To: Design team
Subject: Kick-off, isolated DC-DC converter, 12 V to 24 V

Boat and van builders fit 24 V equipment to vehicles that have only a 12 V battery. They need a wall-mounted isolated DC-DC converter. We plan for 20,000 a year.

**Electrical**
- Input 9 to 15 V. Output 24 V, 200 W continuous in still air at 40 °C.
- At least 85% efficient at full load from 12 V.
- Output adjustable from 22 to 27 V with a 3 mm screwdriver, cover on.
- Input, output and case isolated from each other, tested at 150 V DC.
- A reversed battery or a shorted output must end safely.

**Installation**
- It hangs on a vertical wall with its cables leaving downward, on four M6 screws at 173 mm across by 70 mm up.
- No more than 210 mm wide, 145 mm high and 85 mm off the wall, and 1.5 kg.
- Installers bring four bare stranded cables of up to 10 mm² and a flat screwdriver with a 1 x 5.5 mm blade. They lean on it with up to 90 N. Each cable must stand a pull of 90 N.
- The customer's remote switch comes on a two-pole plug of 5.08 mm pitch.
- A running unit must be recognisable from the front.

**Environment**
- Spray and dripping water, salt air, vibration. IP43 for the electronics when mounted as above.

Processes and suppliers are open. Please come back with a layout, the sums behind it, and a plain list of what is met, missed or still to be tested.

# The design

**What the brief comes down to**

I size for 240 W, a fifth over the brief, and for dips to 8 V. At 88% efficiency the battery gives 240 / 0.88 / 12 = 23 A, and 34 A at 8 V. The loss is 240 / 0.88 − 240 = 33 W; I carry 34 W. For the terminals I take 100 N of pull and 100 N of push.

**Getting 34 W out without a fan**

1. **Fins between the unit and the wall.** A flat plate at the size limit has 0.21 x 0.145 = 0.030 m² facing the room. At about 10 W/m²K, 34 W would heat it by 113 K. Ten fins, 20 mm deep and 124 mm long, have 10 x 2 x 0.020 x 0.124 = 0.05 m² by themselves. They run vertically, so air rises between them. With the base, legs and cover I estimate 1.2 K/W, a rise of about 40 K, still to be tested.

2. **An extruded sink in 6063-T6.** The section is constant, so extrusion suits it, and 6063 conducts heat better than die-casting alloys. The fins taper from 3 to 1.4 mm at 12.6 mm pitch. The base is 4 mm thick, and its tapped holes miss the fins. Flanges 3 mm thick take the M6 screws in open slots 7 mm wide.

3. **The board presses the power devices onto the sink.** Four MOSFETs and two rectifiers lie under the board in pairs, each pair beside a screw. The screw seats on a 5 mm spacer, so its torque doesn't set the pad's squeeze. Cases are 4.5 mm thick, give or take 0.2, and a pocket 1.1 mm deep leaves 1.6 mm for a 2 mm pad: 20% squeeze, 10 to 30% over the tolerance. A 0.5 mm pad at the same nominal squeeze would have a 0.4 mm gap that varies from 0.2 to 0.6, and would lose contact under thin cases.

4. **Soft pads for the board's own heat.** Four 6 mm pads in the 5 mm gap lead heat from the capacitors, clamp circuit, transformer and chokes into the base.

**Raising the voltage across a barrier**

5. **Push-pull, not a full bridge.** With four MOSFETs, a bridge puts two in series in the current path; push-pull puts two in parallel. That is a quarter of the resistance. The price is twice the input voltage on each drain, 30 V at 15 V in, plus the spike. I use 100 V parts.

6. **2 + 2 to 9 + 9 turns on an ETD 39 core.** The ratio of 4.5 gives 36 V from 8 V, enough for 27 V after losses. At 50 kHz and 30 V out, the peak flux is 30 / (4 x 50,000 x 9 x 122 mm²) = 0.14 T. One primary turn would double that and call for 4.5 secondary turns.

7. **The secondary lies between two primaries in parallel.** This keeps leakage low. Strands are 0.5 mm, under twice the skin depth of 0.3 mm at 50 kHz. Between windings the surface path runs out over one 2 mm tape margin, across 0.3 mm of tape and back over the next: 4.3 mm of creepage. Where the margins open for the ends, sleeves and cuffs of tape keep the sides apart.

8. **Powder-core chokes.** The input choke has four 1.5 mm wires in hand, 7.1 mm², so 4.8 A/mm² at 34 A. The output choke has two of 1.4 mm. Both are bedded in glue, which keeps their weight off the soldered ends.

**Bare cable, one screwdriver**

9. **A rising cage, not a screw on the strands.** A screw tip turning on bare strands cuts and spreads them. Here the M4 screw stands on a fixed brass bar and draws a steel cage up, which pinches the cable under the bar. The opening is 5.8 x 6 mm; 10 mm² of strand at 70% fill is 4.3 mm across. At 1.2 N m the clamp force is 1.2 / (0.2 x 0.004) = 1.5 kN.

10. **Solder joints are spared.** Each two-pole body has two pegs in the board, 15.6 mm apart, which take 1.2 / 0.0156 = 77 N each. A tapping screw from below resists tipping. A clamped cable lies about 10 mm above the board, so each adds 100 N x 10 / 16.6 mm = 60 N. A nylon rest under the middle of the terminal row takes the screwdriver's push and brings no case metal near the poles.

11. **Current bars 5.4 x 1.6 mm.** That is 8.6 mm², 3.9 A/mm² at 34 A.

**Keeping spray off the board**

12. **A lapped cover and a separate shroud.** A gasket would need a continuous flat seat, which the remote port and the open terminals interrupt. Instead the skirt hangs 3.5 mm below the sink's top face. The shroud has its own rear wall, which keeps water entering at the cables or the screwdriver holes off the electronics on top of the board. Between the shroud's front wall and the board's edge, 2.8 mm would let a 1 mm wire pass from the terminals to the gap under the board. A silicone strip, 56 mm long, closes that gap along the terminals and leaves 0.8 mm at most. On both sides of the strip the gap stays open at its lower edge and relies on water draining downward. The cover's roof traps the shroud, so it needs no screws.

13. **Controls.** The remote header and trimmer face down. A light pipe brings a lamp on the board to a 5 mm dome on the front. The board's small parts aren't drawn; among them, two 30 A fuses answer a reversed battery, and the controller limits output current.

14. **A fuse in the output.** Without one, a battery connected there could set the board alight through a shorted rectifier or capacitor. A 20 A ceramic fuse, 6.3 x 32 mm, lies between these parts and the output terminal. It carries 240 / 22 = 10.9 A. Two 1 m cables of 10 mm² have 3.5 mΩ, so a battery at 29 V drives 29 / 0.0035 = 8.3 kA at most, and the fuse breaks 10 kA. I estimate its loss at 0.6 W, which the 34 W covers.

**How each family is made**

- Heat sink: extruded, sawn, milled, tapped, black anodised. Lands under the cover's tabs are milled to size, whatever the extrusion's width.
- Cover and shroud (PC-ABS V0), terminal bodies (PA6 V0), bobbin (PBT-GF30 V0): injection moulded. They need even walls, draft, and openings in line with slides.
- Clamp cages: metal injection moulded in 42CrMo4, tapped and zinc plated. 80,000 closed frames a year pay for the tool.
- Current bars: stamped from 1.6 mm brass strip and tinned.
- Pads, edge strip and sticker: die cut.
- Transformer cores: pressed, fired and ground. Choke rings: pressed powder.
- Board: FR4, 1.6 mm, four layers of 2 oz copper, varnished.
- Bought: screws, washers, spacers, nylon rest, semiconductors, output fuse, remote header, trimmer, light pipe, bobbin pins.

**Order of assembly**

1. Slide a cage over each bar, start its screw, and press two such sets up into each terminal body.
2. Press the pins into the bobbin, wind and tape three layers, then glue in the core halves. Wind the chokes.
3. Press seven spacers into the board. Add header, trimmer, output fuse, terminals, transformer and chokes from above, and the terminals' screws from below. Solder the power devices last, held flat in a fixture.
4. Lay the pads and the edge strip on the sink, screw in the rest, and fasten the board with seven M3 x 16 screws and washers.
5. Stand the shroud over the terminals, lower the cover with its light pipe, and drive four M3 x 8 screws from the sides.
6. Set the output, test, and apply the sticker.

**Check against the brief**

The model still lacks the changes to the lamp and the latch notch that the table calls for.

| Target | Verdict |
|---|---|
| 200 W at 40 °C, 9 to 15 V | to be tested; sized for 240 W |
| 85% efficiency | to be tested; 88% expected |
| 22 to 27 V | to be tested; trimmer laid out for 19 to 31 V, behind a 5 mm hole for the screwdriver |
| 150 V isolation | to be tested; 2.2 mm between the middle bars' legs |
| Reversed battery, short | to be tested, as is a battery on the output with a rectifier shorted |
| Wall screws | met: slots at 173 x 70 mm |
| Size | met: 186 x 130 x 73.3 mm, over the lamp, of the 210 x 145 x 85 mm allowed |
| 1.5 kg | met: the pieces drawn add up to about 1.06 kg; I allow 1.3 kg with the board's small parts |
| 10 mm² cable, 5.5 mm blade | met: 5.8 x 6 mm throat, screwdriver holes 6.2 mm at their narrowest |
| 90 N pull and push | to be tested, the push on the outer poles, 15 mm from the rest |
| Remote plug | met: two pins at 5.08 mm |
| Running lamp | missed: it shows that the controller is fed, not that 24 V is there. Before release it must be made to light only while the converter itself delivers its output; still to be tested. What has to be worked out is a circuit that also stays dark when the output fuse has blown and a battery holds the terminals at 24 V |
| IP43 | missed: the notch for the plug's latch admits a 1 mm wire; spray to be tested. Before release the notch must be made to keep out a 1 mm wire and still let water drain and the plug's latch engage. What has to be worked out is a blind pocket behind it, moulded in the cover, once the latch's reach has been measured on the customer's plug |
| Salt air, vibration | to be tested; the board is varnished and the M3 screws have locking patches |
| 20,000 a year | to be tested in a pilot run |

**Trade-offs I accept**

- The joints have no gasket and rely on laps.
- Idle current is an estimated 0.13 A, so a parked vehicle should use the remote switch.
- The fuses are soldered in and aren't for the user to change.
- A battery connected to the output still needs its own fuse, to protect its cable.
- The output choke's pads are hard to reach for rework.

design.py (build123d, millimetres) builds the pieces and their assembly, and ends with product, the parts list, where each made piece names the folder of its shop programs. Its other words: bodies: what moves as one, the first standing still; joins: how the copies of a body hold; joints: a tree, each at 0 in the pose drawn; holds_by: the pair that keeps a setting, or hand, or load; stops: copies that meet at the end of a range; couples: gears, screws, belts and cables; order: each copy with the way it comes from, and how far; show: about six seconds of the product at work; stands: false if it is held, hung or bolted down; mounted: what a wall, door or bench holds; in_place: wound, tied or threaded where it sits; yearly: how many are made in a year; spec: the ratings, loads, sizes and flows of such a product; turn: leaves its place by turning; harnesses: wires and cables with their ends, holds and runs, cut to length. Part 1 of 2:

FILE: design.py
"""Isolated DC-DC converter, 12 V to 24 V, 240 W: a push-pull stage on one board over a finned sink."""
from functools import cache, partial
from math import asin, copysign, degrees, pi, radians, tan

from build123d import *


# Heat sink
SINK_W, LEGS_W, LEG_T, FLANGE_T = 186, 156, 3.5, 3
SINK_L = 124  # the cover's end walls stand on it
BASE_Z, BASE_T = 23, 4  # thickness of the base
SINK_TOP = BASE_Z + BASE_T
FINS, FIN_PITCH, FIN_ROOT, FIN_TIP, FIN_Z = 10, 12.6, 3, 1.4, 3
SLOT_W, SLOT_X, SLOT_Y = 7, 86.5, 35  # open slots for M6 wall screws
M3 = 3
LAND_X, LAND_W, LAND_Z, LAND_R = LEGS_W / 2 - 0.4, 11, 12.5, 3.1  # milled to size under each tab, whatever the extrusion's width
STICKER, STICKER_AT = (5.6, 9, 0.1), (-87.5, -50)

# Cover
WALL, DRAFT, GAP = 2, 4, 0.2  # wall and gaps
SKIRT_W, SKIRT_L, SKIRT_Z, LEDGE_Z, LEDGE_R = 161, 130, 23.5, SINK_TOP + WALL, 0.5
HOOD_W, HOOD_L, TOP_Z, CROWN_R, EDGE_R = 151, 126, 72, 700, 10  # the rear end mirrors the front
WAIST_X, RAMP, WAIST_IN, WAIST_DOWN = 47, 2, 1.5, 2  # the sunk band between the shoulders
SKIRT_IN, SKIRT_PLAY = 1, (0.7, 0.6)  # the skirt's step, and its play at the sink's sides and ends
TAB_Y, TAB_Z, TAB_R, TAB_WALL, TAB_HOLE = 53, 18, 5, 2.8, 3.6
HEADER_X, PORT_W, PORT_Z, PORT_TOP, LATCH_W, LATCH_TOP = -44, 12.8, 33.2, 42.6, 4.6, 44.2
SURROUND_X, SURROUND_TOP, SILL_W = -36.3, 45.8, 13.4
TRIM_X, TRIM_Z, TRIM_HOLE = 60, 40.6, 5
LAMP, LAMP_D, COLLAR_D, COLLAR_Z = (59, -47), 5, 7.5, 70.8
PIPE_D, PIPE_L, PIPE_GRIP = 4, 35, 4.8  # the light pipe's shank ends 1 mm over the LED on the board

# Terminal shroud
SHROUD_W, SHROUD_FRONT, SHROUD_TOP, SHROUD_R, SHROUD_DRAFT = 52.4, -63.5, 68.5, 4, 2.5
FOOT_W, KNEE_Z, BROW_FRONT = 55.4, 60, -60
NOTCH_Y, SHROUD_BACK, STEP_Z = -42, -35, 66.6
WINDOW, WINDOW_Z, FRAME, FRAME_UP = (41.8, 15), 42.2, (45, 18.4), 0.8
DRIVER_D = 6.6  # holes for a 1 x 5.5 screwdriver

# Board
BOARD_W, BOARD_L, BOARD_T, BOARD_R = 143, 117, 1.6, 8
SPACER_D, SPACER_H, SHANK_D, SHANK_L, WASHER_T, BOARD_SCREW_L = 6, 5, 4.28, 1.5, 0.5, 16
BOARD_Z = SINK_TOP + SPACER_H
DECK = BOARD_Z + BOARD_T
POSTS = [(-27, -32), (40.4, -34), (-66, 50), (66, 50)]
REST, REST_AF = (0, -52), 5.5  # under the terminals, against the screwdriver's push

# Power terminals: 10 mm pitch, cable to 13 mm2. Heights from the board, depths from the face.
PITCH, TERMINAL_Y = 10, -60.3
POLES = [(i - 1.5) * PITCH for i in range(4)]
NOSE, NOSE_Z, NOSE_TOP, RIB_TOP = 3, 1.9, 15.6, 13.8
MOUTH, MOUTH_Z, THROAT, THROAT_Z = (8.2, 12.2), 9, (5.8, 6), 8.2
BODY_FRONT, TOWER_BACK, BODY_BACK, BODY_H, HEEL_H = 2.4, 13.2, 17.2, 32.6, 14.6
BOSS_Y, BOSS_D, BOSS_H, PILOT_D, SPUR_T = 19, 6, 10, 2.4, 2  # screwed to the board from below
PEG_X, PEG_Y, PEG_D, PEG_L = 7.8, 18.5, 2.4, 2.2  # two pegs take the tightening torque
CAGE_FLOOR, RIDGE, LIFT = 4.9, 0.3, 6  # drawn open, the ridge on its floor level with the throat
CAGE_W, CAGE_L, CAGE_ROOF, CAGE_SOLE, CAGE_R, APRON_Z, APRON_T = 7.8, 7.4, 4, 2.6, 0.2, 0.1, 1
SCREW_Y, M4, M4_PITCH, SCREW_L, HEAD_D, HEAD_H, LIP_D = 7.9, 4, 0.7, 12, 7, 2.6, 6.2
HEAD_PLAY = CAGE_ROOF + GAP  # backed right out, the screw leaves its thread before it meets the lip
BAR_T, BAR_R, TONGUE_W, TONGUE_Y, LEG_W, LEG_Y, LEG_R, GRIP = 1.6, 1.3, 5.4, 4.4, 7.8, 13.2, 0.5, 0.08
BLADE_W, BLADE_L, BLADE_TIP, BLADE_SLOT = 6, 3.6, 0.6, (7, 2.2)
DIMPLE_D, DIMPLE_H, DIMPLE_X, DIMPLE_Z = 1.5, 0.7, 2, 7.3  # their height behind the bar
TONGUE_Z = CAGE_FLOOR + RIDGE + LIFT
TIP_Z, LEG_H = TONGUE_Z + BAR_T, TONGUE_Z - BAR_R
BLADES = [(x, TERMINAL_Y + LEG_Y + BAR_T / 2) for x in POLES]
BOSSES = [(x, TERMINAL_Y + BOSS_Y) for x in (-PITCH, PITCH)]
PEGS = [(x + s * PEG_X, TERMINAL_Y + PEG_Y) for x, _ in BOSSES for s in (-1, 1)]

# Remote header (5.08 mm pluggable) and 10 mm trimmer
HEADER, HEADER_Y, HEADER_PITCH, PIN_W, PIN_Z, PIN_BACK = (12, 12, 8.6), -62.3, 5.08, 1, 3.9, 10
HEADER_PINS = [(HEADER_X + s * HEADER_PITCH / 2, HEADER_Y + PIN_BACK) for s in (-1, 1)]
TRIM_Y, TRIM_D, TRIM_T, ROTOR_D, TRIM_SWING = -59.4, 10.3, 4.5, 5.5, 235  # its face shuts the hole to under 1 mm
TRIM_LEGS = [(-2.5, 2.8), (0, 2.8), (2.5, 2.8)]
TRIM_PINS = [(TRIM_X + x, TRIM_Y + y) for x, y in TRIM_LEGS]

# Output fuse, turned to pass between a post's washer and the light pipe
FUSE_D, FUSE_L, FUSE_PITCH, FUSE_Z, FUSE_LEAD = 6.3, 32, 38, 4, 0.9  # its axis over the board; round 1 mm leads, drawn square
FUSE_AT, FUSE_TURN = (49.5, -41.5), 10
FUSE_PINS = [(FUSE_AT[0] + v.X, FUSE_AT[1] + v.Y) for v in [Vector(s * FUSE_PITCH / 2, 0, 0).rotate(Axis.Z, FUSE_TURN) for s in (-1, 1)]]

# TO-220 devices, in pairs beside a spacer, all. The screw seats on the spacer, so the pocket's depth sets the squeeze of the pad:
# 20%, and 10 to 30% over cases of 4.3 to 4.7
CASE, TAB_L, TAB_T, LEAD_PITCH, LEAD_X, LEAD_H = (9.2, 10, 4.5), 6.4, 1.3, 2.54, 8.6, 8
PAIR, PAD_SIDES, PAD_R, PAD_T, POCKET_H, ISLAND_D = 20, (-13.4, 9.2, -17, 17), 3, 2, 1.1, 6.2
POCKET_SIDES = [side + s * GAP for side, s in zip(PAD_SIDES, (-1, 1, -1, 1))]
CORE_AT = (20, 29.5)
PAIRS = [(-2 * FIN_PITCH, 6, 0), (-2 * FIN_PITCH, 42, 0), (4 * FIN_PITCH, CORE_AT[1], 180)]
DEVICES = [(x, y + s * PAIR / 2, turn) for x, y, turn in PAIRS for s in (-1, 1)]
SPACERS = POSTS + [pair[:2] for pair in PAIRS]

# Soft pads lead the board's own heat into the sink: under the bulk capacitors, the drain clamp and transformer, and each choke.
GAP_PAD, GAP_PADS = (28, 40, 6), [(-56, 20), (0, 29), (0, -13), (50, -8.5)]
EDGE_STRIP, EDGE_STRIP_AT = (56, 3, 6), (0, -57.2)  # shuts the gap under the board to a wire from the terminals

# Transformer on an ETD 39 core, 2 + 2 to 9 + 9 turns, all. The secondary lies between two primaries in parallel: 10 nH of leakage
CORE_W, CORE_H, CORE_LEG, CORE_WINDOW, CORE_DEPTH = 39.1, 19.8, 12.5, 30.1, 14.6
BORE_D, TUBE_D, CHEEK_D, CHEEK_T, BOBBIN_L, AXIS_H = 13, 15.2, 28.9, 1.3, 28.2, 15.5
APRON_W, RAIL_W, RAIL_L, RAIL_T = 39, 41, 6.5, 2.2
COIL_PIN_W, COIL_PIN_BORE, COIL_PIN_L, COIL_PIN_DOWN, COIL_PIN_X, COIL_PITCH = 1, 1.3, 9, 3, 17.8, 5.08  # the square pins' corners cut into the bores
CHEEK_X = (BOBBIN_L - CHEEK_T) / 2
COIL_L, MARGIN = BOBBIN_L - 2 * CHEEK_T, 2  # margins of tape at both cheeks give 4.3 of creepage between the windings
PRIMARY, SECONDARY, OUTER_PRIMARY = (TUBE_D, 18.2, 18.8), (18.8, 24.6, 25.2), (25.2, 28.2, 28.6)  # bore, over the wire, over the tape
PRIMARY_WIRE, SECONDARY_WIRE = (0.5, 16), (0.5, 9)  # diameter, strands in hand
COIL_PINS = [(-COIL_PIN_X, (k - 3.5) * COIL_PITCH) for k in range(8)] + [(COIL_PIN_X, k * COIL_PITCH) for k in (-2.5, -0.5, 0.5, 2.5)]
COIL_ENDS = [(CORE_AT[0] + x, CORE_AT[1] + y) for x, y in COIL_PINS]

# The windings' ends fan out under the core, each straight to its pin. Angles from straight down
SLEEVE_D, FAN, JOINT_H = 2.8, 48, 2  # over a primary's sleeved end; where the outermost ends leave their layers; the joints over the rail
EXIT_FAN, EXIT_W, EXIT_DOWN, EXIT_R = 58, 33, 8.3, 1  # the window in each cheek
TOOTH_W, GUSSET_L, FENCE_H = 1.5, 2.5, 1.4
BAY = 3.5  # the wider margin at -x, in which the primaries' strands are gathered
CUFF = 0.3  # tape folded round an edge that the other side's ends pass; it laps 4 on both faces, and keeps the creepage where the margins are open
OPENINGS = {PRIMARY: {-1: BAY - CUFF}, SECONDARY: {-1: BAY - CUFF, 1: MARGIN}, OUTER_PRIMARY: {-1: BAY - CUFF, 1: MARGIN - CUFF}}  # depth in each tape, at -x and +x

# Chokes on powder rings (outside, bore, height), with the places of their ends and their wire (diameter, strands in hand)
IN_RING, OUT_RING, BUILD = (27, 14.5, 11), (33, 19.8, 11), 2.8
IN_CHOKE, IN_ENDS, IN_WIRE = (2, -9.5), [(-1, -28.5), (-16, -15.5)], (1.5, 4)
OUT_CHOKE, OUT_ENDS, OUT_WIRE = (50, -8.5), [(61, 10), (31.5, -19.5)], (1.4, 2)
TAIL_H = 13  # over the board, where their ends leave the flank

# Holes in the board, all
SPACER_HOLE, SCREW_HOLE, PEG_HOLE, LEAD_HOLE, PIN_HOLE, COIL_HOLE, IN_HOLE, OUT_HOLE = 4.2, 3.2, 2.5, 1.2, 1.4, 1.6, 4.2, 3.3

UP = (Align.CENTER, Align.CENTER, Align.MIN)


def lean(height, angle=DRAFT):
    return height * tan(radians(angle))


def level(z):
    return Plane.XY.offset(z)


def front(y):
    """An upright plane at y that faces the terminal end."""
    return Plane.XZ.offset(-y)


def panel(x0, x1, y0, y1, radius=0):
    """A rectangle by its sides."""
    with BuildSketch() as s:
        with Locations(((x0 + x1) / 2, (y0 + y1) / 2)):
            RectangleRounded(x1 - x0, y1 - y0, radius) if radius else Rectangle(x1 - x0, y1 - y0)
    return s.sketch


def sink_profile():
    leg = LEGS_W / 2
    with BuildSketch() as s:
        Polygon((0, BASE_Z), (leg - LEG_T, BASE_Z), (leg - LEG_T, 0), (SINK_W / 2, 0), (SINK_W / 2, FLANGE_T),
                (leg, FLANGE_T), (leg, SINK_TOP), (0, SINK_TOP), align=None)
        mirror(about=Plane.YZ)
        with GridLocations(FIN_PITCH, 0, FINS, 1):
            Polygon((-FIN_ROOT / 2, BASE_Z), (-FIN_TIP / 2, FIN_Z), (FIN_TIP / 2, FIN_Z), (FIN_ROOT / 2, BASE_Z), align=None)
        fillet(s.vertices(), 0.6)
    return s.sketch


def pad_outline(sides, radius, hole):
    """A thermal pad, or its pocket round the island on which the spacer stands."""
    with BuildSketch() as s:
        add(panel(*sides, radius))
        Circle(hole / 2, mode=Mode.SUBTRACT)
    return s.sketch


def make_heat_sink():
    with BuildPart() as p:
        with BuildSketch(Plane.XZ):
            add(sink_profile())
        extrude(amount=SINK_L / 2, both=True)
        with BuildSketch():
            with GridLocations(SINK_W, 2 * SLOT_Y, 2, 2):
                SlotCenterToCenter(SINK_W - 2 * SLOT_X, SLOT_W)
        extrude(amount=FLANGE_T, mode=Mode.SUBTRACT)
        with BuildSketch(level(SINK_TOP)):
            with Locations(*[Location((x, y), turn) for x, y, turn in PAIRS]):
                add(pad_outline(POCKET_SIDES, PAD_R + GAP, ISLAND_D))
        extrude(amount=-POCKET_H, mode=Mode.SUBTRACT)
        with BuildSketch(level(LAND_Z)):
            with GridLocations(2 * LAND_X + 8, 2 * TAB_Y, 2, 2):
                RectangleRounded(8, LAND_W + 2 * LAND_R, LAND_R)
        extrude(amount=SINK_TOP, mode=Mode.SUBTRACT)
        with Locations(*[(x, y, SINK_TOP) for x, y in [*SPACERS, REST]]):
            Hole(M3 / 2, BASE_T + 1)
        with Locations(*[(i * (LEGS_W - LEG_T) / 2, j * TAB_Y, TAB_Z) for i in (-1, 1) for j in (-1, 1)]):
            Cylinder(M3 / 2, LEG_T + 1, rotation=(0, 90, 0), mode=Mode.SUBTRACT)
    return p.part


def hood_section(x, inset, down):
    """The hood seen from its side: drafted ends under a crowned roof."""
    foot = HOOD_L / 2 - inset + lean(LEDGE_Z - SKIRT_Z)
    with BuildSketch(Plane.YZ.offset(x)) as s:
        with Locations((0, SKIRT_Z)):
            Trapezoid(2 * foot, 60, 90 - DRAFT, align=(Align.CENTER, Align.MIN))
        with Locations((0, TOP_Z - down - CROWN_R)):
            Circle(CROWN_R, mode=Mode.INTERSECT)
        fillet(s.vertices().sort_by(Axis.Y)[-2:], EDGE_R - inset)
    return s.sketch


def hood(inset):
    """The hood's outside, or with inset the room in it."""
    waist = WAIST_X + 0.4 * inset
    with BuildPart() as band:
        Box(2 * waist + 3 * RAMP, 2 * HOOD_L, 2 * TOP_Z, align=UP)
        rows = [(waist + 1.5 * RAMP, -0.5), (waist, 1)]
        rows = [(-x, k) for x, k in rows] + rows[::-1]
        loft([hood_section(x, inset + k * WAIST_IN, inset + k * WAIST_DOWN) for x, k in rows], ruled=True, mode=Mode.SUBTRACT)
        face = Plane((0, -HOOD_L / 2 + inset, LEDGE_Z), (1, 0, 0), (0, -1, lean(1)))
        with BuildSketch(face.offset(0.3)):  # the flat round the remote port
            add(panel(-60, SURROUND_X - 0.3 - 0.4 * inset, -15, SURROUND_TOP - LEDGE_Z - 0.3 - 0.4 * inset, 2))
        extrude(amount=-2.5, taper=-45, mode=Mode.SUBTRACT)
    with BuildPart() as p:
        with BuildSketch(level(SINK_TOP)):
            Rectangle(HOOD_W - 2 * inset + 2 * lean(WALL), HOOD_L - 2 * inset + 2 * lean(WALL))
        extrude(amount=50, taper=DRAFT)
        with Locations((0, 0, TOP_Z - inset - CROWN_R)):
            Cylinder(CROWN_R, HOOD_W + 2, rotation=(0, 90, 0), mode=Mode.INTERSECT)
        fillet(p.edges().filter_by_position(Axis.Z, SINK_TOP + 1, TOP_Z), EDGE_R - inset)
        add(band.part, mode=Mode.SUBTRACT)
    return p.part


def skirt_plan():
    x, y = SKIRT_W / 2, SKIRT_L / 2
    sill, sunk = HEADER_X + SILL_W / 2, y - SKIRT_IN
    with BuildSketch() as s:
        Polygon((-x, -y), (sill, -y), (sill + WAIST_IN, -sunk), (WAIST_X, -sunk), (WAIST_X + RAMP, -y), (x, -y),
                (x, y), (WAIST_X + RAMP, y), (WAIST_X, sunk), (-WAIST_X, sunk), (-WAIST_X - RAMP, y), (-x, y), align=None)
        fillet([v for v in s.vertices() if abs(v.X) > x - 1], 3)
    return s.sketch


@cache
def cover_outside():
    with BuildPart() as p:
        with BuildSketch(level(SKIRT_Z)):
            add(skirt_plan())
        extrude(amount=LEDGE_Z - SKIRT_Z, taper=DRAFT)
        fillet(p.edges().group_by(Axis.Z)[-1], LEDGE_R)
        with BuildSketch(level(SKIRT_Z)):  # the sill, inside which the header passes as the cover goes on
            x0, x1, y = HEADER_X - SILL_W / 2, HEADER_X + SILL_W / 2, -SKIRT_L / 2
            Polygon((x0, y), (x1, y), (x1 + 4, y + 4), (x0 - 4, y + 4), align=None)
        extrude(amount=PORT_Z - SKIRT_Z, taper=DRAFT)
        add(hood(0))
        with Locations((*LAMP, COLLAR_Z - 1.5)):
            Cone(COLLAR_D / 2 + 0.3, COLLAR_D / 2 - 0.3, 1.5, align=UP)
    return p.part


def cover_ports():
    """What the front slide forms: the remote port with its latch notch, and the trimmer hole."""
    with BuildPart() as p:
        with BuildSketch(front(-HOOD_L / 2 + 6)):
            add(panel(HEADER_X - PORT_W / 2, HEADER_X + PORT_W / 2, PORT_Z, PORT_TOP))
            add(panel(HEADER_X - LATCH_W / 2, HEADER_X + LATCH_W / 2, PORT_TOP - 1, LATCH_TOP, 0.4))
            with Locations((TRIM_X, TRIM_Z)):
                Circle(TRIM_HOLE / 2)
        extrude(amount=40)
    return p.part


@cache
def make_cover():
    with BuildPart() as tabs:
        with BuildSketch(level(SKIRT_Z)):
            with GridLocations(SKIRT_W - TAB_WALL, 2 * TAB_Y, 2, 2):
                Rectangle(TAB_WALL, 2 * TAB_R + 1)
        extrude(amount=TAB_Z - TAB_R - SKIRT_Z, taper=0.5)
        with BuildSketch(Plane.YZ):
            with Locations((-TAB_Y, TAB_Z), (TAB_Y, TAB_Z)):
                Circle(TAB_R)
                Polygon((-TAB_R, 0), (TAB_R, 0), (TAB_R + 0.3, SKIRT_Z - TAB_Z), (-TAB_R - 0.3, SKIRT_Z - TAB_Z), align=None)
                Circle(TAB_HOLE / 2, mode=Mode.SUBTRACT)
        extrude(amount=SKIRT_W, both=True, mode=Mode.INTERSECT)
        with BuildSketch(level(SKIRT_Z)):  # each runs up the skirt as a pad that lies on the leg's land
            with GridLocations(SKIRT_W - 2 * TAB_WALL + 1.5, 2 * TAB_Y, 2, 2):
                Rectangle(1.5, 2 * TAB_R + 0.6)
        extrude(amount=SINK_TOP - SKIRT_Z, taper=-0.6)
    with BuildPart() as p:
        add(cover_outside())
        add(hood(WALL), mode=Mode.SUBTRACT)
        with BuildSketch(level(SKIRT_Z)):
            RectangleRounded(LEGS_W + 2 * SKIRT_PLAY[0], SINK_L + 2 * SKIRT_PLAY[1], 1)
        extrude(amount=SINK_TOP - SKIRT_Z, taper=1, mode=Mode.SUBTRACT)
        with BuildSketch(level(SKIRT_Z)):
            add(panel(HEADER_X - PORT_W / 2 - lean(PORT_Z - SKIRT_Z, 1), HEADER_X + PORT_W / 2 + lean(PORT_Z - SKIRT_Z, 1), -SINK_L / 2 - SKIRT_PLAY[1], -50))
        extrude(amount=PORT_Z - SKIRT_Z, taper=1, mode=Mode.SUBTRACT)
        add(cover_ports(), mode=Mode.SUBTRACT)
        with BuildSketch(front(NOTCH_Y + GAP)):  # the notch for the shroud
            foot, side = FOOT_W / 2 + GAP, SHROUD_W / 2 + GAP
            Polygon((0, SKIRT_Z), (foot, SKIRT_Z), (foot - lean(LEDGE_Z + GAP - SKIRT_Z), LEDGE_Z + GAP), (side, LEDGE_Z + GAP),
                    (side - lean(TOP_Z - LEDGE_Z, SHROUD_DRAFT), TOP_Z), (0, TOP_Z), align=None)
            mirror(about=Plane.YZ)
        extrude(amount=30, mode=Mode.SUBTRACT)
        with Locations((*LAMP, COLLAR_Z - PIPE_GRIP)):  # boss for the light pipe
            Cone(PIPE_D / 2 + 1.2, PIPE_D / 2 + 1.3, PIPE_GRIP - 1, align=UP)
            Cylinder((PIPE_D - GRIP) / 2, PIPE_GRIP, align=UP, mode=Mode.SUBTRACT)
        add(tabs.part)
    return p.part


def shroud_body(inset):
    with BuildPart() as p:
        for z, nose in ((SKIRT_Z, None), (KNEE_Z, None), (SHROUD_TOP - inset, BROW_FRONT - lean(inset, 14))):
            slope = lean(z - LEDGE_Z, SHROUD_DRAFT)
            x = SHROUD_W / 2 - slope - inset
            with BuildSketch(level(z)) as s:
                add(panel(-x, x, (nose or SHROUD_FRONT + slope) + inset, SHROUD_BACK - slope - inset))
                fillet(s.vertices().sort_by(Axis.Y)[:2], SHROUD_R - inset)
        loft(ruled=True)
        with BuildSketch(level(STEP_Z - inset)):  # the step that lies under the cover's roof
            add(panel(-FOOT_W, FOOT_W, NOTCH_Y - inset, 0))
        extrude(amount=5, taper=-1, mode=Mode.SUBTRACT)
    return p.part


def shroud_face():
    return Plane((0, SHROUD_FRONT + lean(WINDOW_Z - LEDGE_Z, SHROUD_DRAFT), WINDOW_Z), (1, 0, 0), (0, -1, lean(1, SHROUD_DRAFT)))


def shroud_window():
    with BuildPart() as p:
        with BuildSketch(front(SHROUD_FRONT + 5)):
            with Locations((0, WINDOW_Z)):
                RectangleRounded(*WINDOW, 1)
        extrude(amount=40)
    return p.part


def shroud_relief():
    """Room for the sink and the board, on which the shroud stands."""
    end, edge = -SINK_L / 2 - 2 * GAP, -BOARD_L / 2 - 0.7
    with BuildPart() as p:
        with BuildSketch(Plane.YZ):
            Polygon((end - 0.1, SKIRT_Z), (0, SKIRT_Z), (0, DECK), (edge, DECK), (edge - 0.2, SINK_TOP), (end, SINK_TOP), align=None)
        extrude(amount=FOOT_W, both=True)
    return p.part


@cache
def shroud_outside():
    with BuildPart() as p:
        with BuildSketch(level(SKIRT_Z)) as s:
            add(panel(-FOOT_W / 2, FOOT_W / 2, -SKIRT_L / 2, -56))
            fillet(s.vertices().sort_by(Axis.Y)[:2], 2.5)
        extrude(amount=LEDGE_Z - SKIRT_Z, taper=DRAFT)
        fillet(p.edges().group_by(Axis.Z)[-1], LEDGE_R)
        add(shroud_body(0))
        with BuildSketch(level(DECK)):  # wings behind the cover's front wall
            y = WAIST_IN + WALL + GAP - HOOD_L / 2 + lean(DECK - LEDGE_Z)
            add(panel(-FOOT_W / 2 - 2, FOOT_W / 2 + 2, y, y + 2.5))
        extrude(amount=10, taper=DRAFT)
        with BuildSketch(shroud_face().offset(-0.2)):
            RectangleRounded(*FRAME, 2.5)
        extrude(amount=FRAME_UP + 0.2, taper=15)
        with BuildSketch(level(SHROUD_TOP)):  # a rib parts input from output
            add(panel(-0.7, 0.7, BROW_FRONT + 1, NOTCH_Y - 1))
        extrude(amount=0.4, taper=20)
    return p.part


@cache
def make_shroud():
    with BuildPart() as p:
        add(shroud_outside())
        add(shroud_body(WALL), mode=Mode.SUBTRACT)
        add(shroud_relief(), mode=Mode.SUBTRACT)
        add(shroud_window(), mode=Mode.SUBTRACT)
        with Locations(*[(x, TERMINAL_Y + SCREW_Y, SHROUD_TOP) for x in POLES]):
            Hole(DRIVER_D / 2, WALL)
    return p.part


def make_light_pipe():
    """From the underside of its dome."""
    with BuildPart() as p:
        Sphere(LAMP_D / 2, arc_size1=0, align=UP)
        with Locations((0, 0, -PIPE_L)):
            Cylinder(PIPE_D / 2, PIPE_L, align=UP)
    return p.part


def make_sticker():
    with BuildPart() as p:
        with BuildSketch():
            Ellipse(STICKER[0] / 2, STICKER[1] / 2)
        extrude(amount=STICKER[2])
    return p.part


def terminal_entries():
    """What the front slide forms: two funnels and their throats."""
    with BuildPart() as p:
        for x in (-PITCH / 2, PITCH / 2):
            with BuildSketch(front(0)):
                with Locations((x, MOUTH_Z)):
                    RectangleRounded(*MOUTH, 0.8)
            with BuildSketch(front(NOSE)) as throat:
                with Locations((x, THROAT_Z)):
                    RectangleRounded(*THROAT, 0.2)
            loft(ruled=True)
            extrude(throat.sketch, amount=-2)
    return p.part


@cache
def terminal_outside():
    half = PITCH - 0.02
    with BuildPart() as p:
        for back, height in ((TOWER_BACK, BODY_H), (BODY_BACK, HEEL_H)):
            with BuildSketch():
                add(panel(-half, half, BODY_FRONT, back))
            extrude(amount=height, taper=0.5)
        with BuildSketch(front(NOSE)):
            add(panel(0.15 - half, half - 0.15, NOSE_Z, NOSE_TOP))
        extrude(amount=NOSE)
        with BuildSketch():  # a spur behind the heel carries the pegs
            add(panel(0.3 - half, half - 0.3, BODY_BACK - 2, PEG_Y + PEG_D / 2 + 0.6, 1))
        extrude(amount=SPUR_T, taper=1)
        with Locations((0, BOSS_Y)):
            Cone(BOSS_D / 2, BOSS_D / 2 - 0.1, BOSS_H, align=UP)
    return p.part


def terminal_pocket():
    """The room for one cage and its screw, and behind it two slots that grip the edges of the bar's leg."""
    ceiling = TIP_Z + SCREW_L + HEAD_H + HEAD_PLAY
    rooms = [(ceiling, CAGE_W + GAP, SCREW_Y - (CAGE_L + GAP) / 2, SCREW_Y + (CAGE_L + GAP) / 2),
             (TIP_Z + GAP, TONGUE_W + GAP, SCREW_Y, LEG_Y + BAR_T + DIMPLE_H + GAP / 2),
             (LEG_H, LEG_W + GAP / 2, LEG_Y + GRIP / 2, LEG_Y + BAR_T - GRIP / 2)]
    with BuildPart() as p:
        for top, width, near, far in rooms:
            with BuildSketch(level(top)):
                add(panel(-width / 2, width / 2, near, far))
            extrude(amount=-top, taper=-0.5)
        with Locations((0, SCREW_Y, ceiling)):
            Cylinder(LIP_D / 2, BODY_H - ceiling, align=UP)
    return p.part


@cache
def make_terminal_body():
    with BuildPart() as p:
        add(terminal_outside())
        with BuildSketch(Plane.YZ):  # the funnels' upper slope runs across the ribs
            brow = MOUTH_Z + MOUTH[1] / 2
            Polygon((0, RIB_TOP), (0.85, RIB_TOP), (0, brow - 0.1), align=None)
        extrude(amount=PITCH, both=True, mode=Mode.SUBTRACT)
        add(terminal_entries(), mode=Mode.SUBTRACT)
        with GridLocations(PITCH, 0, 2, 1):
            add(terminal_pocket(), mode=Mode.SUBTRACT)
        with Locations((0, BOSS_Y)):
            Cone(PILOT_D / 2, PILOT_D / 2 - lean(BOSS_H, 0.5), BOSS_H, align=UP, mode=Mode.SUBTRACT)
        with Locations((-PEG_X, PEG_Y, -PEG_L), (PEG_X, PEG_Y, -PEG_L)):
            Cylinder(PEG_D / 2, PEG_L, align=UP)
    return p.part


def strip(plane, points, width, thickness, radius):
    """A strip that starts along the plane's x and is bent at each corner of its middle line."""
    with BuildPart() as p:
        with BuildLine(plane):
            FilletPolyline(*points, radius=radius + thickness / 2)
        with BuildSketch(Plane(plane.from_local_coords(points[0]), plane.z_dir, plane.x_dir)):
            Rectangle(width, thickness)
        sweep()
    return p.part


def cage_hollow():
    """The cage is cored out under its sole, from the rear up to the apron."""
    with BuildPart() as p:
        with BuildSketch(front(APRON_T - CAGE_L / 2)):
            add(panel(0.1 - THROAT[0] / 2, THROAT[0] / 2 - 0.1, -2, CAGE_FLOOR - CAGE_SOLE, CAGE_R))
        extrude(amount=-CAGE_L, taper=-0.5)
    return p.part


def cage_blank():
    """A closed frame as wide inside as the throat; the bar lies under its roof. As it rises, its apron shuts the throat below it."""
    with BuildPart() as p:
        with BuildSketch(Plane.XZ):
            add(panel(-CAGE_W / 2, CAGE_W / 2, APRON_Z, TIP_Z + CAGE_ROOF, CAGE_R))
            add(panel(-THROAT[0] / 2, THROAT[0] / 2, CAGE_FLOOR, TIP_Z, CAGE_R), mode=Mode.SUBTRACT)
        extrude(amount=CAGE_L / 2, both=True, taper=0.5)
        add(cage_hollow(), mode=Mode.SUBTRACT)
        with BuildSketch(Plane.YZ):  # a cross ridge bites into the strands
            with Locations((0, CAGE_FLOOR - RIDGE)):
                Trapezoid(3, 2 * RIDGE, 25, align=(Align.CENTER, Align.MIN))
        extrude(amount=THROAT[0] / 2 + GAP, both=True)
    return p.part


def make_clamp_cage():
    with BuildPart() as p:
        add(cage_blank())
        with Locations((0, 0, TIP_Z + CAGE_ROOF)):
            CounterSinkHole(M4 / 2, M4 / 2 + 0.3, CAGE_ROOF + 1, 90)
    return p.part


def make_current_bar():
    y, z = LEG_Y + BAR_T / 2, TONGUE_Z + BAR_T / 2
    with BuildPart() as p:
        add(strip(Plane.YZ, [(TONGUE_Y, z), (y, z), (y, 0)], TONGUE_W, BAR_T, BAR_R))
        with BuildSketch(front(LEG_Y)) as leg:
            add(panel(-LEG_W / 2, LEG_W / 2, 0, LEG_H, LEG_R))
            Rectangle(BLADE_W, 2 * BLADE_L)
            chamfer(leg.vertices().group_by(Axis.Y)[0], BLADE_TIP)
        extrude(amount=-BAR_T)
        for face, mode in ((LEG_Y, Mode.SUBTRACT), (LEG_Y + BAR_T, Mode.ADD)):
            with BuildSketch(front(face)):
                with Locations((-DIMPLE_X, DIMPLE_Z), (DIMPLE_X, DIMPLE_Z)):
                    Circle(DIMPLE_D / 2)
            extrude(amount=-DIMPLE_H, mode=mode)
    return p.part


def make_terminal_screw():
    """ISO 1207 M4, from the underside of its head."""
    with BuildPart() as p:
        Cylinder(HEAD_D / 2, HEAD_H, align=UP)
        with Locations((0, 0, -SCREW_L)):
            Cylinder(M4 / 2, SCREW_L, align=UP)
        with Locations((0, 0, HEAD_H)):
            Box(HEAD_D, 1.2, 2.4, mode=Mode.SUBTRACT)
    return p.part


def make_pan_screw(length, d=M3):
    """ISO 7045 M3, or a tapping screw with the same head."""
    with BuildPart() as p:
        Cylinder(2.8, 2.4, align=UP)
        fillet(p.edges().sort_by(Axis.Z)[-1], 1.3)
        with Locations((0, 0, -length)):
            Cylinder(d / 2, length, align=UP)
        chamfer(p.edges().sort_by(Axis.Z)[0], 0.35)
        with Locations((0, 0, 2.4)):
            Box(3, 0.7, 2.8, mode=Mode.SUBTRACT)
            Box(0.7, 3, 2.8, mode=Mode.SUBTRACT)
    return p.part


def make_washer():
    with BuildPart() as p:
        with BuildSketch():
            Circle(3.5)
            Circle(SCREW_HOLE / 2, mode=Mode.SUBTRACT)
        extrude(amount=WASHER_T)
    return p.part


def make_spacer():
    """Its knurled shank is pressed into the board from below."""
    with BuildPart() as p:
        Cylinder(SPACER_D / 2, SPACER_H, align=UP)
        Cylinder(SHANK_D / 2, SPACER_H + SHANK_L, align=UP)
        Hole(SCREW_HOLE / 2)
    return p.part


def make_board_rest():
    """Hexagon standoff with an M3 stud."""
    with BuildPart() as p:
        with BuildSketch():
            RegularPolygon(REST_AF / 2, 6, major_radius=False)
        extrude(amount=SPACER_H)
        with Locations((0, 0, -BASE_T)):
            Cylinder(M3 / 2, BASE_T, align=UP)
    return p.part


def make_header_pin():
    return strip(Plane.YZ, [(1.5, PIN_Z), (PIN_BACK, PIN_Z), (PIN_BACK, -3.5)], PIN_W, PIN_W, 0.3)


def make_remote_header():
    w, depth, h = HEADER
    pins = [(s * HEADER_PITCH / 2, PIN_Z) for s in (-1, 1)]
    with BuildPart() as p:
        Box(w, depth, h, align=(Align.CENTER, Align.MIN, Align.MIN))
        with BuildSketch(front(0)):
            add(panel(0.7 - w / 2, w / 2 - 0.7, 2.1, h - 1.4))
            with Locations(*[(x, z + 0.4) for x, z in pins]):
                Circle(3.1)
            add(panel(0.7 - w / 2, w / 2 - 0.7, 0, h - 1.4), mode=Mode.INTERSECT)
            with Locations(*[(x, h - 1.4) for x, _ in pins]):
                Rectangle(2, 1.6)
        extrude(amount=-8, mode=Mode.SUBTRACT)
        with BuildSketch(front(8)):
            with Locations(*pins):
                Circle(1.4)
        extrude(amount=0.8)
        with Locations(*[(x, 0) for x, _ in pins]):
            add(make_header_pin(), mode=Mode.SUBTRACT)
    return p.part


def make_trimmer():
    axis = TRIM_Z - DECK
    with BuildPart() as p:
        with BuildSketch(front(0)):
            add(panel(-4, 4, 0, axis))
            with Locations((0, axis)):
                Circle(TRIM_D / 2)
                Circle(ROTOR_D / 2 + 0.05, mode=Mode.SUBTRACT)
        extrude(amount=-TRIM_T)
        with Locations(*[(x, y, -3.5) for x, y in TRIM_LEGS]):
            Box(1, 0.3, 3.5, align=UP)
    return p.part


def make_trimmer_rotor():
    with BuildPart() as p:
        with BuildSketch(front(0)):
            Circle(ROTOR_D / 2)
        extrude(amount=-TRIM_T)
        Box(0.8, 4, 3.6, rotation=(0, 45, 0), mode=Mode.SUBTRACT)
    return p.part


def make_output_fuse():
    """Ceramic cartridge along x, its leads bent down into the board."""
    lead = strip(Plane.XZ, [(FUSE_L / 2 - 1, 0), (FUSE_PITCH / 2, 0), (FUSE_PITCH / 2, -FUSE_Z - BOARD_T - 1.5)], FUSE_LEAD, FUSE_LEAD, 1)
    with BuildPart() as p:
        Cylinder(FUSE_D / 2, FUSE_L, rotation=(0, 90, 0))
        add([lead, Rot(Z=180) * lead])
    return p.part


def make_device():
    """TO-220 on its back, its leads bent up toward +x."""
    with BuildPart() as p:
        Box(*CASE, align=UP)
        with BuildSketch():
            add(panel(-CASE[0] / 2 - TAB_L, 0, -CASE[1] / 2, CASE[1] / 2))
            with Locations((-CASE[0] / 2 - TAB_L + 2.8, 0)):
                Circle(1.85, mode=Mode.SUBTRACT)
        extrude(amount=TAB_T)
        with GridLocations(0, LEAD_PITCH, 1, 3):
            add(strip(Plane.XZ, [(0, 2.7), (LEAD_X, 2.7), (LEAD_X, LEAD_H)], 0.9, 0.5, 0.5))
    return p.part


def make_thermal_pad():
    with BuildPart() as p:
        with BuildSketch():
            add(pad_outline(PAD_SIDES, PAD_R, ISLAND_D + 2 * GAP))
        extrude(amount=PAD_T)
    return p.part


def make_gap_pad():
    with BuildPart() as p:
        with BuildSketch():
            RectangleRounded(*GAP_PAD[:2], PAD_R)
        extrude(amount=GAP_PAD[2])
    return p.part


def make_edge_strip():
    with BuildPart() as p:
        Box(*EDGE_STRIP, align=UP)
    return p.part


def make_core_half(stock=0):
    """ETD 39: the legs point to +x and meet the other half at x = 0."""
    with BuildPart() as p:
        with BuildSketch(Plane.YZ.offset(-CORE_H)):
            RectangleRounded(CORE_W, CORE_LEG, 0.8)
        extrude(amount=CORE_H + stock)
        with BuildSketch(Plane.YZ.offset(-CORE_DEPTH)):
            Circle(CORE_WINDOW / 2)
            Circle(CORE_LEG / 2 - 0.01, mode=Mode.SUBTRACT)
        extrude(amount=CORE_H, mode=Mode.SUBTRACT)
    return p.part


def bobbin_bore(side):
    """One end of the bore for the ETD 39 leg."""
    with BuildPart() as p:
        with BuildSketch(Plane.YZ):
            Circle(BORE_D / 2)
        extrude(amount=side * 45, taper=-0.5)
    return p.part


def bobbin_pin_holes():
    with BuildPart() as p:
        with Locations(*[(x, y, -AXIS_H) for x, y in COIL_PINS]):
            Cylinder(COIL_PIN_BORE / 2, RAIL_T + 0.1, align=UP)
    return p.part


def lead_exit():
    """The window through which the windings' ends leave, seen along the coil."""
    with BuildSketch() as s:
        Polygon((0, 0), (0, -AXIS_H), (EXIT_W / 2, -AXIS_H), (EXIT_W / 2, -EXIT_DOWN), (lean(EXIT_DOWN, EXIT_FAN), -EXIT_DOWN), align=None)
        mirror(about=Plane.YZ)
        fillet(s.vertices().group_by(Axis.Y)[1], EXIT_R)
    return s.sketch


def make_bobbin():
    with BuildPart() as p:
        with BuildSketch():
            with GridLocations(2 * CHEEK_X, 0, 2, 1):
                Rectangle(CHEEK_T, RAIL_W)
        extrude(amount=AXIS_H, both=True, taper=0.5)
        with BuildSketch(Plane.YZ):  # the core's outer legs lie on the cheek's apron; three teeth part its window into slots for the ends
            Circle(CHEEK_D / 2)
            add(panel(-APRON_W / 2, APRON_W / 2, -AXIS_H, -CORE_LEG / 2))
            add(lead_exit(), mode=Mode.SUBTRACT)
            Circle(TUBE_D / 2 + GAP)
            with GridLocations(COIL_PITCH, 0, 3, 1):
                add(panel(-TOOTH_W / 2, TOOTH_W / 2, -AXIS_H, 0))
        extrude(amount=BOBBIN_L, both=True, mode=Mode.INTERSECT)
        Cylinder(TUBE_D / 2, 2 * CHEEK_X, rotation=(0, 90, 0))
        with BuildSketch(Plane.YZ.offset(CHEEK_X)):  # a rail for the pins, with two low fences that part the nets
            add(panel(-RAIL_W / 2, RAIL_W / 2, -AXIS_H, RAIL_T - AXIS_H))
            with GridLocations(4 * COIL_PITCH, 0, 2, 1):
                add(panel(-CHEEK_T / 2, CHEEK_T / 2, -AXIS_H, RAIL_T + FENCE_H - AXIS_H))
        mirror(extrude(amount=RAIL_L, taper=0.5), about=Plane.YZ)
        with BuildSketch(Plane.YZ.offset(CHEEK_X)):  # a gusset behind each tooth carries the core, and ends short of the pins to leave the iron room
            with GridLocations(COIL_PITCH, 0, 3, 1):
                add(panel(-CHEEK_T / 2, CHEEK_T / 2, RAIL_T / 2 - AXIS_H, -CORE_LEG / 2))
        mirror(extrude(amount=GUSSET_L, taper=0.5), about=Plane.YZ)
        add([bobbin_bore(-1), bobbin_bore(1), bobbin_pin_holes()], mode=Mode.SUBTRACT)
    return p.part


def make_coil_pin():
    with BuildPart() as p:
        Box(COIL_PIN_W, COIL_PIN_W, COIL_PIN_L, align=UP)
    return p.part


def make_winding(layer):
    """A winding on the bobbin, along x, between its margins."""
    bore, wire, _ = layer
    with BuildPart() as p:
        with BuildSketch(Plane.YZ.offset(BAY - COIL_L / 2)) as ring:
            Circle(wire / 2)
            Circle(bore / 2, mode=Mode.SUBTRACT)
        extrude(amount=COIL_L - BAY - MARGIN)
        if layer != SECONDARY:  # a primary's layer is thinner than its sleeves, so its ends run on flat into the bay
            with BuildSketch(Plane.YZ.offset(BAY - COIL_L / 2)):
                add(ring.sketch_local)
                add(lead_exit(), mode=Mode.INTERSECT)
            extrude(amount=MARGIN - BAY)
    return p.part


def make_tape(layer):
    """The margins beside a winding, and the tape that runs over both from cheek to cheek."""
    bore, _, tape = layer
    with BuildPart() as p:
        Cylinder(tape / 2, COIL_L, rotation=(0, 90, 0))
        Cylinder(bore / 2, COIL_L, rotation=(0, 90, 0), mode=Mode.SUBTRACT)
        add(make_winding(layer), mode=Mode.SUBTRACT)
        for side, depth in OPENINGS[layer].items():  # left open behind the cheek's window
            with BuildSketch(Plane.YZ.offset(side * COIL_L / 2)):
                add(lead_exit())
            extrude(amount=depth, both=True, mode=Mode.SUBTRACT)
    return p.part


def ring_section(ring, build):
    outside, bore, height = ring
    return panel(bore / 2 - build, outside / 2 + build, -height / 2 - build, height / 2 + build, 0.8 + build)


def make_choke_core(ring):
    with BuildPart() as p:
        with BuildSketch(Plane.XZ):
            add(ring_section(ring, 0))
        revolve(axis=Axis.Z)
    return p.part


def make_choke_winding(ring):
    with BuildPart() as p:
        with BuildSketch(Plane.XZ):
            add(ring_section(ring, BUILD))
            add(ring_section(ring, 0), mode=Mode.SUBTRACT)
        revolve(axis=Axis.Z)
        with PolarLocations(ring[0] / 2 + BUILD / 2, 1, start_angle=45):  # where the first and last turns part
            Box(BUILD + 1, 1.5, ring[2] - 2, mode=Mode.SUBTRACT)
    return p.part


def device_leads(x, y, turn):
    """Where pins 1, 2 and 3 of a device come through the board."""
    way = -1 if turn else 1
    return [(x + way * LEAD_X, y + way * k * LEAD_PITCH) for k in (-1, 0, 1)]


def make_board():
    holes = [(SPACER_HOLE, SPACERS), (SCREW_HOLE, BOSSES), (PEG_HOLE, PEGS), (PIN_HOLE, HEADER_PINS + TRIM_PINS + FUSE_PINS), (COIL_HOLE, COIL_ENDS),
             (IN_HOLE, IN_ENDS), (OUT_HOLE, OUT_ENDS), (LEAD_HOLE, [at for d in DEVICES for at in device_leads(*d)])]
    with BuildPart() as p:
        with BuildSketch():
            RectangleRounded(BOARD_W, BOARD_L, BOARD_R)
            for d, places in holes:
                with Locations(*places):
                    Circle(d / 2, mode=Mode.SUBTRACT)
            with Locations(*BLADES):
                SlotOverall(*BLADE_SLOT, mode=Mode.SUBTRACT)
        extrude(amount=BOARD_T)
    return p.part

if __name__ == "__main__":
    body, cage, bar, terminal_screw = make_terminal_body(), make_clamp_cage(), make_current_bar(), make_terminal_screw()
    device, pad, gap_pad, core, pin, coil_pin = make_device(), make_thermal_pad(), make_gap_pad(), make_core_half(), make_header_pin(), make_coil_pin()
    cover_screw, board_screw, block_screw = make_pan_screw(8), make_pan_screw(BOARD_SCREW_L), make_pan_screw(9.5, 2.9)
    spacer, washer = make_spacer(), make_washer()
    coil = Pos(*CORE_AT, DECK + AXIS_H)
    in_choke = Pos(*IN_CHOKE, DECK + BUILD + IN_RING[2] / 2) * Rot(Z=180)  # its first and last turns part between its two holes
    out_choke = Pos(*OUT_CHOKE, DECK + BUILD + OUT_RING[2] / 2)
    seats = [Pos(x, y, BOARD_Z - CASE[2]) * Rot(Z=turn) for x, y, turn in DEVICES]
    assembly = Compound(children=[
        make_heat_sink(),  # Heat sink-1
        make_cover(),  # Cover-1
        make_shroud(),  # Shroud-1
        Pos(*LAMP, COLLAR_Z) * make_light_pipe(),  # Light pipe-1
        Pos(*STICKER_AT, FLANGE_T) * make_sticker(),  # Sticker-1
        *[Pos(i * (SKIRT_W / 2 - 0.02), j * TAB_Y, TAB_Z) * Rot(Y=i * 90) * cover_screw for i in (-1, 1) for j in (-1, 1)],  # Cover screw
        Pos(0, 0, BOARD_Z) * make_board(),  # Board-1
        *[Pos(x, y, SINK_TOP) * spacer for x, y in SPACERS],  # Spacer
        Pos(*REST, SINK_TOP) * make_board_rest(),  # Board rest-1
        *[Pos(x, y, DECK) * washer for x, y in SPACERS],  # Washer
        *[Pos(x, y, DECK + WASHER_T) * board_screw for x, y in SPACERS],  # Board screw
        *[Pos(x, TERMINAL_Y, DECK) * body for x, _ in BOSSES],  # Terminal body
        *[Pos(x, y, BOARD_Z) * Rot(X=180) * block_screw for x, y in BOSSES],  # Block screw
        *[Pos(x, TERMINAL_Y, DECK) * bar for x in POLES],  # Current bar
        *[Pos(x, TERMINAL_Y + SCREW_Y, DECK) * cage for x in POLES],  # Clamp cage
        *[Pos(x, TERMINAL_Y + SCREW_Y, DECK + TIP_Z + SCREW_L) * terminal_screw for x in POLES],  # Terminal screw
        Pos(HEADER_X, HEADER_Y, DECK) * make_remote_header(),  # Remote header-1
        *[Pos(x, HEADER_Y, DECK) * pin for x, _ in HEADER_PINS],  # Header pin
        Pos(TRIM_X, TRIM_Y, DECK) * make_trimmer(),  # Trimmer-1
        Pos(TRIM_X, TRIM_Y, TRIM_Z) * make_trimmer_rotor(),  # Trimmer rotor-1
        Pos(*FUSE_AT, DECK + FUSE_Z) * Rot(Z=FUSE_TURN) * make_output_fuse(),  # Output fuse-1
        *[seat * device for seat in seats[:4]],  # MOSFET
        *[seat * device for seat in seats[4:]],  # Rectifier
        *[Pos(x, y, SINK_TOP - POCKET_H) * Rot(Z=turn) * pad for x, y, turn in PAIRS],  # Thermal pad
        *[Pos(x, y, SINK_TOP) * gap_pad for x, y in GAP_PADS],  # Gap pad
        Pos(*EDGE_STRIP_AT, SINK_TOP) * make_edge_strip(),  # Edge strip-1
        coil * make_bobbin(),  # Bobbin-1
        *[Pos(x, y, DECK - COIL_PIN_DOWN) * coil_pin for x, y in COIL_ENDS],  # Bobbin pin
        coil * make_winding(PRIMARY),  # Primary winding-1
        coil * make_tape(PRIMARY),  # Barrier-1
        coil * make_winding(SECONDARY),  # Secondary winding-1
        coil * make_tape(SECONDARY),  # Outer barrier-1
        coil * make_winding(OUTER_PRIMARY),  # Outer primary winding-1
        coil * make_tape(OUTER_PRIMARY),  # Coil wrap-1
        *[coil * Rot(Z=turn) * core for turn in (0, 180)],  # Core half
        in_choke * make_choke_core(IN_RING),  # Input choke core-1
        in_choke * make_choke_winding(IN_RING),  # Input choke winding-1
        out_choke * make_choke_core(OUT_RING),  # Output choke core-1
        out_choke * make_choke_winding(OUT_RING),  # Output choke winding-1
    ])


def copies(name, count):
    return [f"{name}-{i + 1}" for i in range(count)]


def made(folder, material, finish):
    return {"folder": folder, "material": material, "finish": finish}


def coil_lead(layer, pin):
    """From the edge of a layer straight to a bobbin pin, round which its strands are forked: in line with it, or from the side of the fan."""
    (x, y), radius, centre = COIL_PINS[pin - 1], (layer[0] + SLEEVE_D) / 2, Vector(*CORE_AT, DECK + AXIS_H)
    angle = degrees(asin(y / radius)) if abs(y) < radius else copysign(FAN, y)
    root = centre + Vector(copysign(COIL_L / 2 - MARGIN, x), 0, -radius).rotate(Axis.X, angle)
    joint = centre + Vector(x, y, RAIL_T + JOINT_H - AXIS_H)
    way = (joint - root).normalized()
    return root, way, {"on": f"Bobbin pin-{pin}", "by": "solder", "at": list(joint - way * COIL_PIN_W / 2), "out": list(-way)}


def choke_lead(reference, centre, ring, holes, pin):
    """From the top of a choke's flank in one bend down into its hole in the board."""
    hole = Vector(*holes[pin - 1], DECK)
    root = Vector(*centre, DECK + TAIL_H) + (hole - Vector(*centre, DECK)).normalized() * (ring[0] / 2 + BUILD)
    return root, (hole + Vector(0, 0, TAIL_H / 2) - root).normalized(), {"board": "Board-1", "ref": reference, "by": "solder"}


def harness(name, after, route, wire, cover, amps, leads):
    """A winding's own ends, formed by hand and soldered. Each lead: its name, net, pin, colour and free length."""
    ends, runs, wires, area = {}, [], [], wire[1] * pi * wire[0] ** 2 / 4
    for lead, net, pin, colour, length in leads:
        root, way, joint = route(pin)
        ends |= {lead: {"on": f"{name} winding-1", "by": "lead", "at": list(root), "out": list(way)}, f"pin {pin}": joint}
        runs.append([lead, length, f"pin {pin}"])
        wires.append([net, f"{lead}.1", f"pin {pin}.{pin if 'board' in joint else 1}", f"{area:.2f} mm2 {cover} {colour}", amps])
    return {"name": f"{name} leads", "after": after, "ends": ends, "runs": runs, "wires": wires}


TURNS = round(LIFT / M4_PITCH * 360, 1)
ABOVE, BELOW = {"from": [0, 0, 1], "travel": 50}, {"from": [0, 0, -1], "travel": 35}
POLE_NUMBERS = range(1, 5)
LAYERS = ["Primary winding-1", "Barrier-1", "Secondary winding-1", "Outer barrier-1", "Outer primary winding-1", "Coil wrap-1"]
BOBBIN_PINS, TO220S = copies("Bobbin pin", len(COIL_PINS)), copies("MOSFET", 4) + copies("Rectifier", 2)
HEADER_NAME, TRIMMER_NAME = "pluggable header, 2 pins at 5.08 mm, right angle", "cermet trimmer 1k, 10 mm, side adjust"
SLEEVED = "enamelled in PTFE sleeve"

product = {
    "name": "Isolated DC-DC converter 12 V to 24 V, 240 W",
    "yearly": 20000,
    "pieces": {
        "Heat sink": made("heat_sink", "aluminium 6063-T6", "black anodised"),
        "Cover": made("cover", "PC-ABS V0", "#0096e6 plastic"),
        "Shroud": made("shroud", "PC-ABS V0", "#2e2e2e plastic"),
        "Sticker": made("sticker", "polyester film", "#45d030 plastic"),
        "Board": made("board", "FR4", "green"),
        "Terminal body": made("terminal_body", "PA6 V0", "#c4bb94 plastic"),
        "Current bar": made("current_bar", "brass C260", "tin"),  # three-quarter hard
        "Clamp cage": made("clamp_cage", "alloy steel 42CrMo4", "zinc steel"),
        "Thermal pad": made("thermal_pad", "silicone", "grey rubber"),
        "Gap pad": made("gap_pad", "silicone", "#8fa3b8 rubber"),  # very soft, ceramic-filled and self-adhesive below, 1.5 W/m K: 3 K/W each
        "Edge strip": made("edge_strip", "silicone", "grey rubber"),  # soft and self-adhesive below
        "Bobbin": made("bobbin", "PBT-GF30 V0", "black plastic"),
        "Primary winding": made("primary_winding", "copper winding", "copper"),
        "Barrier": made("barrier", "insulation winding", "yellow plastic"),
        "Secondary winding": made("secondary_winding", "copper winding", "copper"),
        "Outer barrier": made("outer_barrier", "insulation winding", "yellow plastic"),
        "Outer primary winding": made("outer_primary_winding", "copper winding", "copper"),
        "Coil wrap": made("coil_wrap", "insulation winding", "yellow plastic"),
        "Core half": made("core_half", "ceramic ferrite MnZn", "dark grey ceramic"),
        "Input choke core": made("input_choke_core", "powder core iron", "green epoxy"),
        "Input choke winding": made("input_choke_winding", "copper winding", "copper"),
        "Output choke core": made("output_choke_core", "powder core iron", "black epoxy"),
        "Output choke winding": made("output_choke_winding", "copper winding", "copper"),
        # Every M3 screw is bought with a nylon locking patch and tightened to 0.8 N m on its spacer, 0.6 on a tab; named here by its size alone
        "Cover screw": {"bought": "ISO7045 M3x8", "finish": "zinc steel"},
        "Board screw": {"bought": f"ISO7045 M3x{BOARD_SCREW_L}", "finish": "zinc steel"},
        "Block screw": {"bought": "TAPPING 2.9x9.5", "finish": "zinc steel"},
        "Washer": {"bought": "ISO7089 M3"},
        "Light pipe": {"bought": "press-in light pipe, 5 mm dome, shank 4 x 35", "material": "PC", "finish": "clear", "grams": 0.6},
        "Bobbin pin": {"bought": "tinned square coil-former pin 1 x 1 x 9", "material": "copper", "finish": "tin", "grams": 0.08},
        "Spacer": {"bought": "knurled press-in board spacer 6 x 3.2 x 5", "material": "steel", "finish": "tin", "grams": 0.9},
        "Board rest": {"bought": "nylon hexagon standoff M3, 5 high, stud 4", "material": "PA6", "finish": "white plastic", "grams": 0.2,
                       "threads": [{"male": True, "d": M3, "pitch": 0.5, "from": [0, 0, 0], "to": [0, 0, -BASE_T]}]},
        "Terminal screw": {"bought": "slotted cheese head screw ISO 1207 M4 x 12, class 8.8", "material": "steel", "finish": "zinc steel", "grams": 1.7,
                           "threads": [{"male": True, "d": M4, "pitch": M4_PITCH, "from": [0, 0, 0], "to": [0, 0, -SCREW_L]}]},
        "Remote header": {"bought": HEADER_NAME, "material": "PA6", "finish": "#4f9a4a plastic", "grams": 0.7},
        "Header pin": {"bought": HEADER_NAME, "material": "brass", "finish": "tin", "grams": 0.1},
        "Trimmer": {"bought": TRIMMER_NAME, "finish": "black plastic", "grams": 1},
        "Trimmer rotor": {"bought": TRIMMER_NAME, "finish": "dark grey plastic", "grams": 0.1},
        "Output fuse": {"bought": "ceramic fuse 20 A, 6.3 x 32, with 1 mm leads, breaks 10 kA at 60 V DC", "finish": "white ceramic", "grams": 3},
        "MOSFET": {"bought": "MOSFET CSD19535KCS 100 V 150 A, TO-220, loses 3.5 W", "finish": "black plastic", "grams": 2},
        "Rectifier": {"bought": "dual ultrafast rectifier 300 V 20 A, TO-220, loses 4.5 W", "finish": "black plastic", "grams": 2},
    },
    "bodies": {
        "frame": ["Heat sink-1"],
        "rotor": ["Trimmer rotor-1"],
        **{f"screw {n}": [f"Terminal screw-{n}"] for n in POLE_NUMBERS},
        **{f"cage {n}": [f"Clamp cage-{n}"] for n in POLE_NUMBERS},
    },
    "joins": [
        ["Light pipe-1", "Cover-1", "press"],
        *[[c, "Heat sink-1", "glue"] for c in ["Sticker-1", "Edge strip-1", *copies("Gap pad", len(GAP_PADS))]],
        *[[f"Current bar-{n}", f"Terminal body-{(n + 1) // 2}", "press"] for n in POLE_NUMBERS],
        *[[c, "Board-1", "press"] for c in copies("Spacer", len(SPACERS))],
        *[[c, "Bobbin-1", "press"] for c in BOBBIN_PINS],
        *[[c, "Board-1", "solder"] for c in copies("Current bar", 4) + copies("Header pin", 2) + BOBBIN_PINS + TO220S + ["Trimmer-1", "Output fuse-1"]],
        # Bedded in heat-conducting glue, which keeps their weight off their soldered ends
        *[[f"{end} choke winding-1", "Board-1", "glue"] for end in ("Input", "Output")],
        ["Core half-1", "Core half-2", "glue"],
        *[[c, "Bobbin-1", "glue"] for c in copies("Core half", 2)],
        *[[upper, lower, "glue"] for upper, lower in zip(LAYERS, ["Bobbin-1", *LAYERS])],
        *[[f"{end} choke winding-1", f"{end} choke core-1", "glue"] for end in ("Input", "Output")],
    ],
